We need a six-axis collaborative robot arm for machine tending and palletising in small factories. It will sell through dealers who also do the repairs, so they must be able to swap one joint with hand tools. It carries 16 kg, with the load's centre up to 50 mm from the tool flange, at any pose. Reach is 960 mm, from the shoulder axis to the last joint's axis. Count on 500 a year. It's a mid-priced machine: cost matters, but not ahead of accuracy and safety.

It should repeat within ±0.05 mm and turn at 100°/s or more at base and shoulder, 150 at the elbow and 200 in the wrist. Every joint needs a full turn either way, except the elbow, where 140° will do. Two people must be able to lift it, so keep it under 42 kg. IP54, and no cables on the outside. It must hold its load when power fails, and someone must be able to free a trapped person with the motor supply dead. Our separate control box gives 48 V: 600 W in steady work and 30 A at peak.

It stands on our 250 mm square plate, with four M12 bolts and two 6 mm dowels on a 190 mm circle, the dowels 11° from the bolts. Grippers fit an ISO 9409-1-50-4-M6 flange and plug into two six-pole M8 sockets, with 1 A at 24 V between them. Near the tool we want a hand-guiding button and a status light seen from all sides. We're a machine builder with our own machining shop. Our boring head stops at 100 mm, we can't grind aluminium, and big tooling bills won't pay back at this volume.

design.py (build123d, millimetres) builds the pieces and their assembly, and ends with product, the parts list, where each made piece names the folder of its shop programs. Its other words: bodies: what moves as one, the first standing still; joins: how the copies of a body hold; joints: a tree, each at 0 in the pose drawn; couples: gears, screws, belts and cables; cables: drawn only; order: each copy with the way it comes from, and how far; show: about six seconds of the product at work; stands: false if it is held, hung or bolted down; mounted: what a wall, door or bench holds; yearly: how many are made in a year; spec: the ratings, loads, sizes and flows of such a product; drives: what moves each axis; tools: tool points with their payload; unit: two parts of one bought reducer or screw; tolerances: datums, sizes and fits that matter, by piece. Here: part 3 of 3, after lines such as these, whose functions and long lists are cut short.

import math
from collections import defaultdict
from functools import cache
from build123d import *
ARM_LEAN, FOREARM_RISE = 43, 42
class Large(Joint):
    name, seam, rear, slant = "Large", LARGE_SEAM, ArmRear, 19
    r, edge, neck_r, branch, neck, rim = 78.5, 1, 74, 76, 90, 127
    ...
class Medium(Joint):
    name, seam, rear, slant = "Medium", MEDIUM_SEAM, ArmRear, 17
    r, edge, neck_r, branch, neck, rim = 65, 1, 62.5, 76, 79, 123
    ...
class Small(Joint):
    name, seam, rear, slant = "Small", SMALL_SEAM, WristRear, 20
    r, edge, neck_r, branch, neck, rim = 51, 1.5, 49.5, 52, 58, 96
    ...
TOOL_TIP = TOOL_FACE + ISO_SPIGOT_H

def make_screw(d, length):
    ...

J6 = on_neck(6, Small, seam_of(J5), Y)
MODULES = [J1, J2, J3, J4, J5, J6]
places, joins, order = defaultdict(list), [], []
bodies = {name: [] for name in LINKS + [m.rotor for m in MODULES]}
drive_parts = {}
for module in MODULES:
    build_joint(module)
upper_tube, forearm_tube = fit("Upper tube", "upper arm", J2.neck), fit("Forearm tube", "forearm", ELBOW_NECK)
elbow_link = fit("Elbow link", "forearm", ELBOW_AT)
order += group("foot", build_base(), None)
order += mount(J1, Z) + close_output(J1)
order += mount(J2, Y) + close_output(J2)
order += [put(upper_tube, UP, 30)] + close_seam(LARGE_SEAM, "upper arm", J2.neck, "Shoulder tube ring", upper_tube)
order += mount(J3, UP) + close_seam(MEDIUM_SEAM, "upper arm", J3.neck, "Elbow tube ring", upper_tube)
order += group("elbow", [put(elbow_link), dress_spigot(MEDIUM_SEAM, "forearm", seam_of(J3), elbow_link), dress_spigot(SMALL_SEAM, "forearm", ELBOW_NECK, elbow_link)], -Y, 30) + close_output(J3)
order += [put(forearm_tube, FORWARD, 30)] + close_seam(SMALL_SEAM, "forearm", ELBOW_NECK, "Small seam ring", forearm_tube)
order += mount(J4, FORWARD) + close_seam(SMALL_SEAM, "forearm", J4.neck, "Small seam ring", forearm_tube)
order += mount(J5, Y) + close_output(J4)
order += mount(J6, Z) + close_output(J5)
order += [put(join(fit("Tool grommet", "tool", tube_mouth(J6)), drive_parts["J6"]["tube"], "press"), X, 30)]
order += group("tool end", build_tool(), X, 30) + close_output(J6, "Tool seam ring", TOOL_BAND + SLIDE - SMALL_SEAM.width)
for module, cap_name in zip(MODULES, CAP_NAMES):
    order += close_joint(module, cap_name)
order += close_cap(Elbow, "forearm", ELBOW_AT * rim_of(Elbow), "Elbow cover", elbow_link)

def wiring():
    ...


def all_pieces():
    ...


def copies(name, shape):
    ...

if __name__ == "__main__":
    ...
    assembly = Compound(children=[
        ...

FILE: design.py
        *copies("Screw M3x8", make_screw(3, 8)),  # Screw M3x8
        *copies("Screw M3x10", make_screw(3, 10)),  # Screw M3x10
        *copies("Screw M3x12", make_screw(3, 12)),  # Screw M3x12
        *copies("Screw M3x20", make_screw(3, 20)),  # Screw M3x20
        *copies("Screw M3x25", make_screw(3, 25)),  # Screw M3x25
        *copies("Screw M4x12", make_screw(4, 12)),  # Screw M4x12
        *copies("Screw M4x16", make_screw(4, 16)),  # Screw M4x16
        *copies("Screw M4x25", make_screw(4, 25)),  # Screw M4x25
        *copies("Screw M4x30", make_screw(4, 30)),  # Screw M4x30
        *copies("Screw M5x30", make_screw(5, 30)),  # Screw M5x30
        *copies("Screw M5x35", make_screw(5, 35)),  # Screw M5x35
    ])

POSE = {"J1": 0, "J2": -ARM_LEAN, "J3": 90 - FOREARM_RISE + ARM_LEAN, "J4": 90 - FOREARM_RISE, "J5": 0, "J6": 0}

product = {
    "name": "Six-axis collaborative robot arm, 16 kg, 960 mm",
    "yearly": 500,
    "pieces": all_pieces(),
    "bodies": bodies,
    "joins": joins,
    # Each drive turns a full circle either way; the controller stops the elbow near 160 degrees, before the forearm meets the base joint
    "joints": [{"name": m.name, "type": "hinge", "on": m.before, "moves": m.after, "at": m.at.position, "axis": m.axis, "range": [-360 - POSE[m.name], 360 - POSE[m.name]]} for m in MODULES]
    + [{"name": f"{m.name} motor", "type": "hinge", "on": m.case, "moves": m.rotor, "at": (m.at * Pos(0, 0, m.size.motor_at)).position, "axis": m.axis} for m in MODULES],
    "couples": [{"follows": f"{m.name} motor", "drive": m.name, "ratio": m.size.ratio if m.case == m.before else -m.size.ratio, "between": drive_parts[m.name]["mesh"], "unit": True} for m in MODULES],
    "drives": [{"joint": m.name, "by": drive_parts[m.name]["motor"], "rated": m.size.rated, "peak": m.size.peak, "speed": m.size.speed, "brake": True} for m in MODULES],
    # At full reach the load's centre lies within 50 of the flange; nearer the base it may lie further out
    "tools": [{"on": "Tool end-1", "at": (J6.output * Pos(0, 0, -TOOL_TIP)).position, "payload_kg": 16}],
    # Rails, all from the control box through the base socket, with one return:
    #   Motor rail: 48 V, 12.5 A typical and 30 A peak, for the six bridges alone. Two contactors cut it; the box's brake chopper hangs on the arm's side of them and holds it under 54 V.
    #   Control rail: 48 V, 1.4 A, fused at 2 A in the box, for controllers, encoders, brakes and tool. No stop cuts it and no motor can feed it; with the mains off, the box's service battery does.
    #   On each drive board a step-down converter makes 12 V, 0.3 A from it for the gate drivers, and a second one 3.3 V, 0.6 A for controller, bus chip and read heads.
    #   On the tool board a step-down converter makes 24 V, 1.5 A from it for the tool sockets and the light ring, and a second one 3.3 V. A shunt and a switch cut the sockets off above 1.5 A.
    # Stop: the stop button's safety relay feeds two stop lines, 48 V, 6 mA each. On every board either line's fall cuts the gate drivers' supply and the brake coil, without the controller.
    # Links: red and black carry the motor rail from board to board; white carries EtherCAT, the tool's RS-485 pair, both stop lines and the control rail.
    #   Each link is cut 15 longer than its way and held by a grommet at one board and by a grommet or tie at the next, so that no twist or pull reaches a plug.
    #   The tool's coiled white lead carries the control rail, its return and RS-485.
    # Motors: blue, yellow and green from the board's three-phase bridge (18.5 A rated and 29 A peak at J1 and J2, 14 and 20 A at J3, 8.5 and 14 A in the wrist); brown from the winding's thermistor,
    #   and from the sensor on the brake plate by which the controller rests a joint before its housing is too hot to touch.
    #   At top speed their back voltages are 39, 39 and 35 V. Through gear and seals (70%) they give 296, 148 and 67 Nm; the ratings are the gears' limits.
    # Brakes: orange, fused on the board, between two switches that the stop lines hold, and a third with which the controller pulses them down to 2 W after pull-in.
    #   A button on each board, under the cap, opens its brake from the control rail, also while the motor rail is dead; the arm must be supported.
    # Encoders: grey, one cable from each read head to its BiSS input.
    # Tool: grey leads from the tool board to the teach button and the two M8 sockets. Earth: green, from the base socket to its own screw in the base.
    "cables": wiring(),
    # The links' wires are fed through each seam before it is closed, and plugged in last; the steps leave them out
    "order": order,
    "show": [{"move": {"J1": -40, "J2": 65, "J3": 0, "J4": -25, "J5": 0, "J6": -185}, "seconds": 1.2},
             {"move": {"J1": -40, "J2": 82, "J3": 5, "J4": -3, "J5": 0, "J6": -185}, "seconds": 0.6},
             {"move": {"J1": 5, "J2": 45, "J3": -35, "J4": -40, "J5": 70, "J6": 0}, "seconds": 1.2},
             {"move": {"J1": 50, "J2": 80, "J3": -25, "J4": -35, "J5": 0, "J6": 185}, "seconds": 1.2},
             {"move": {"J1": 50, "J2": 95, "J3": -22, "J4": -17, "J5": 0, "J6": 185}, "seconds": 0.6},
             {"move": {"J1": 0, "J2": 0, "J3": 0, "J4": 0, "J5": 0, "J6": 0}, "seconds": 1.4}],
    # The stator's seat is held close, so that the shrink fit still grips in a warm housing
    "tolerances": {f"{j.name} housing": {"features": [{"at": [j.motor_d / 2, 0, j.stack_at + j.stack / 2], "size": "JS7"}]} for j in (Large, Medium, Small)},
    "stands": False,
    "mounted": ["Base-1"],
    "spec": {"grams": 37000, "volts": 48, "watts": 600, "ip": 54, "loads": [{"on": "Tool end-1", "newtons": 160, "way": [0, 0, -1]}], "mates": [["Tool end-1", "PCD 50"], ["Base-1", "PCD 190"]]},
}
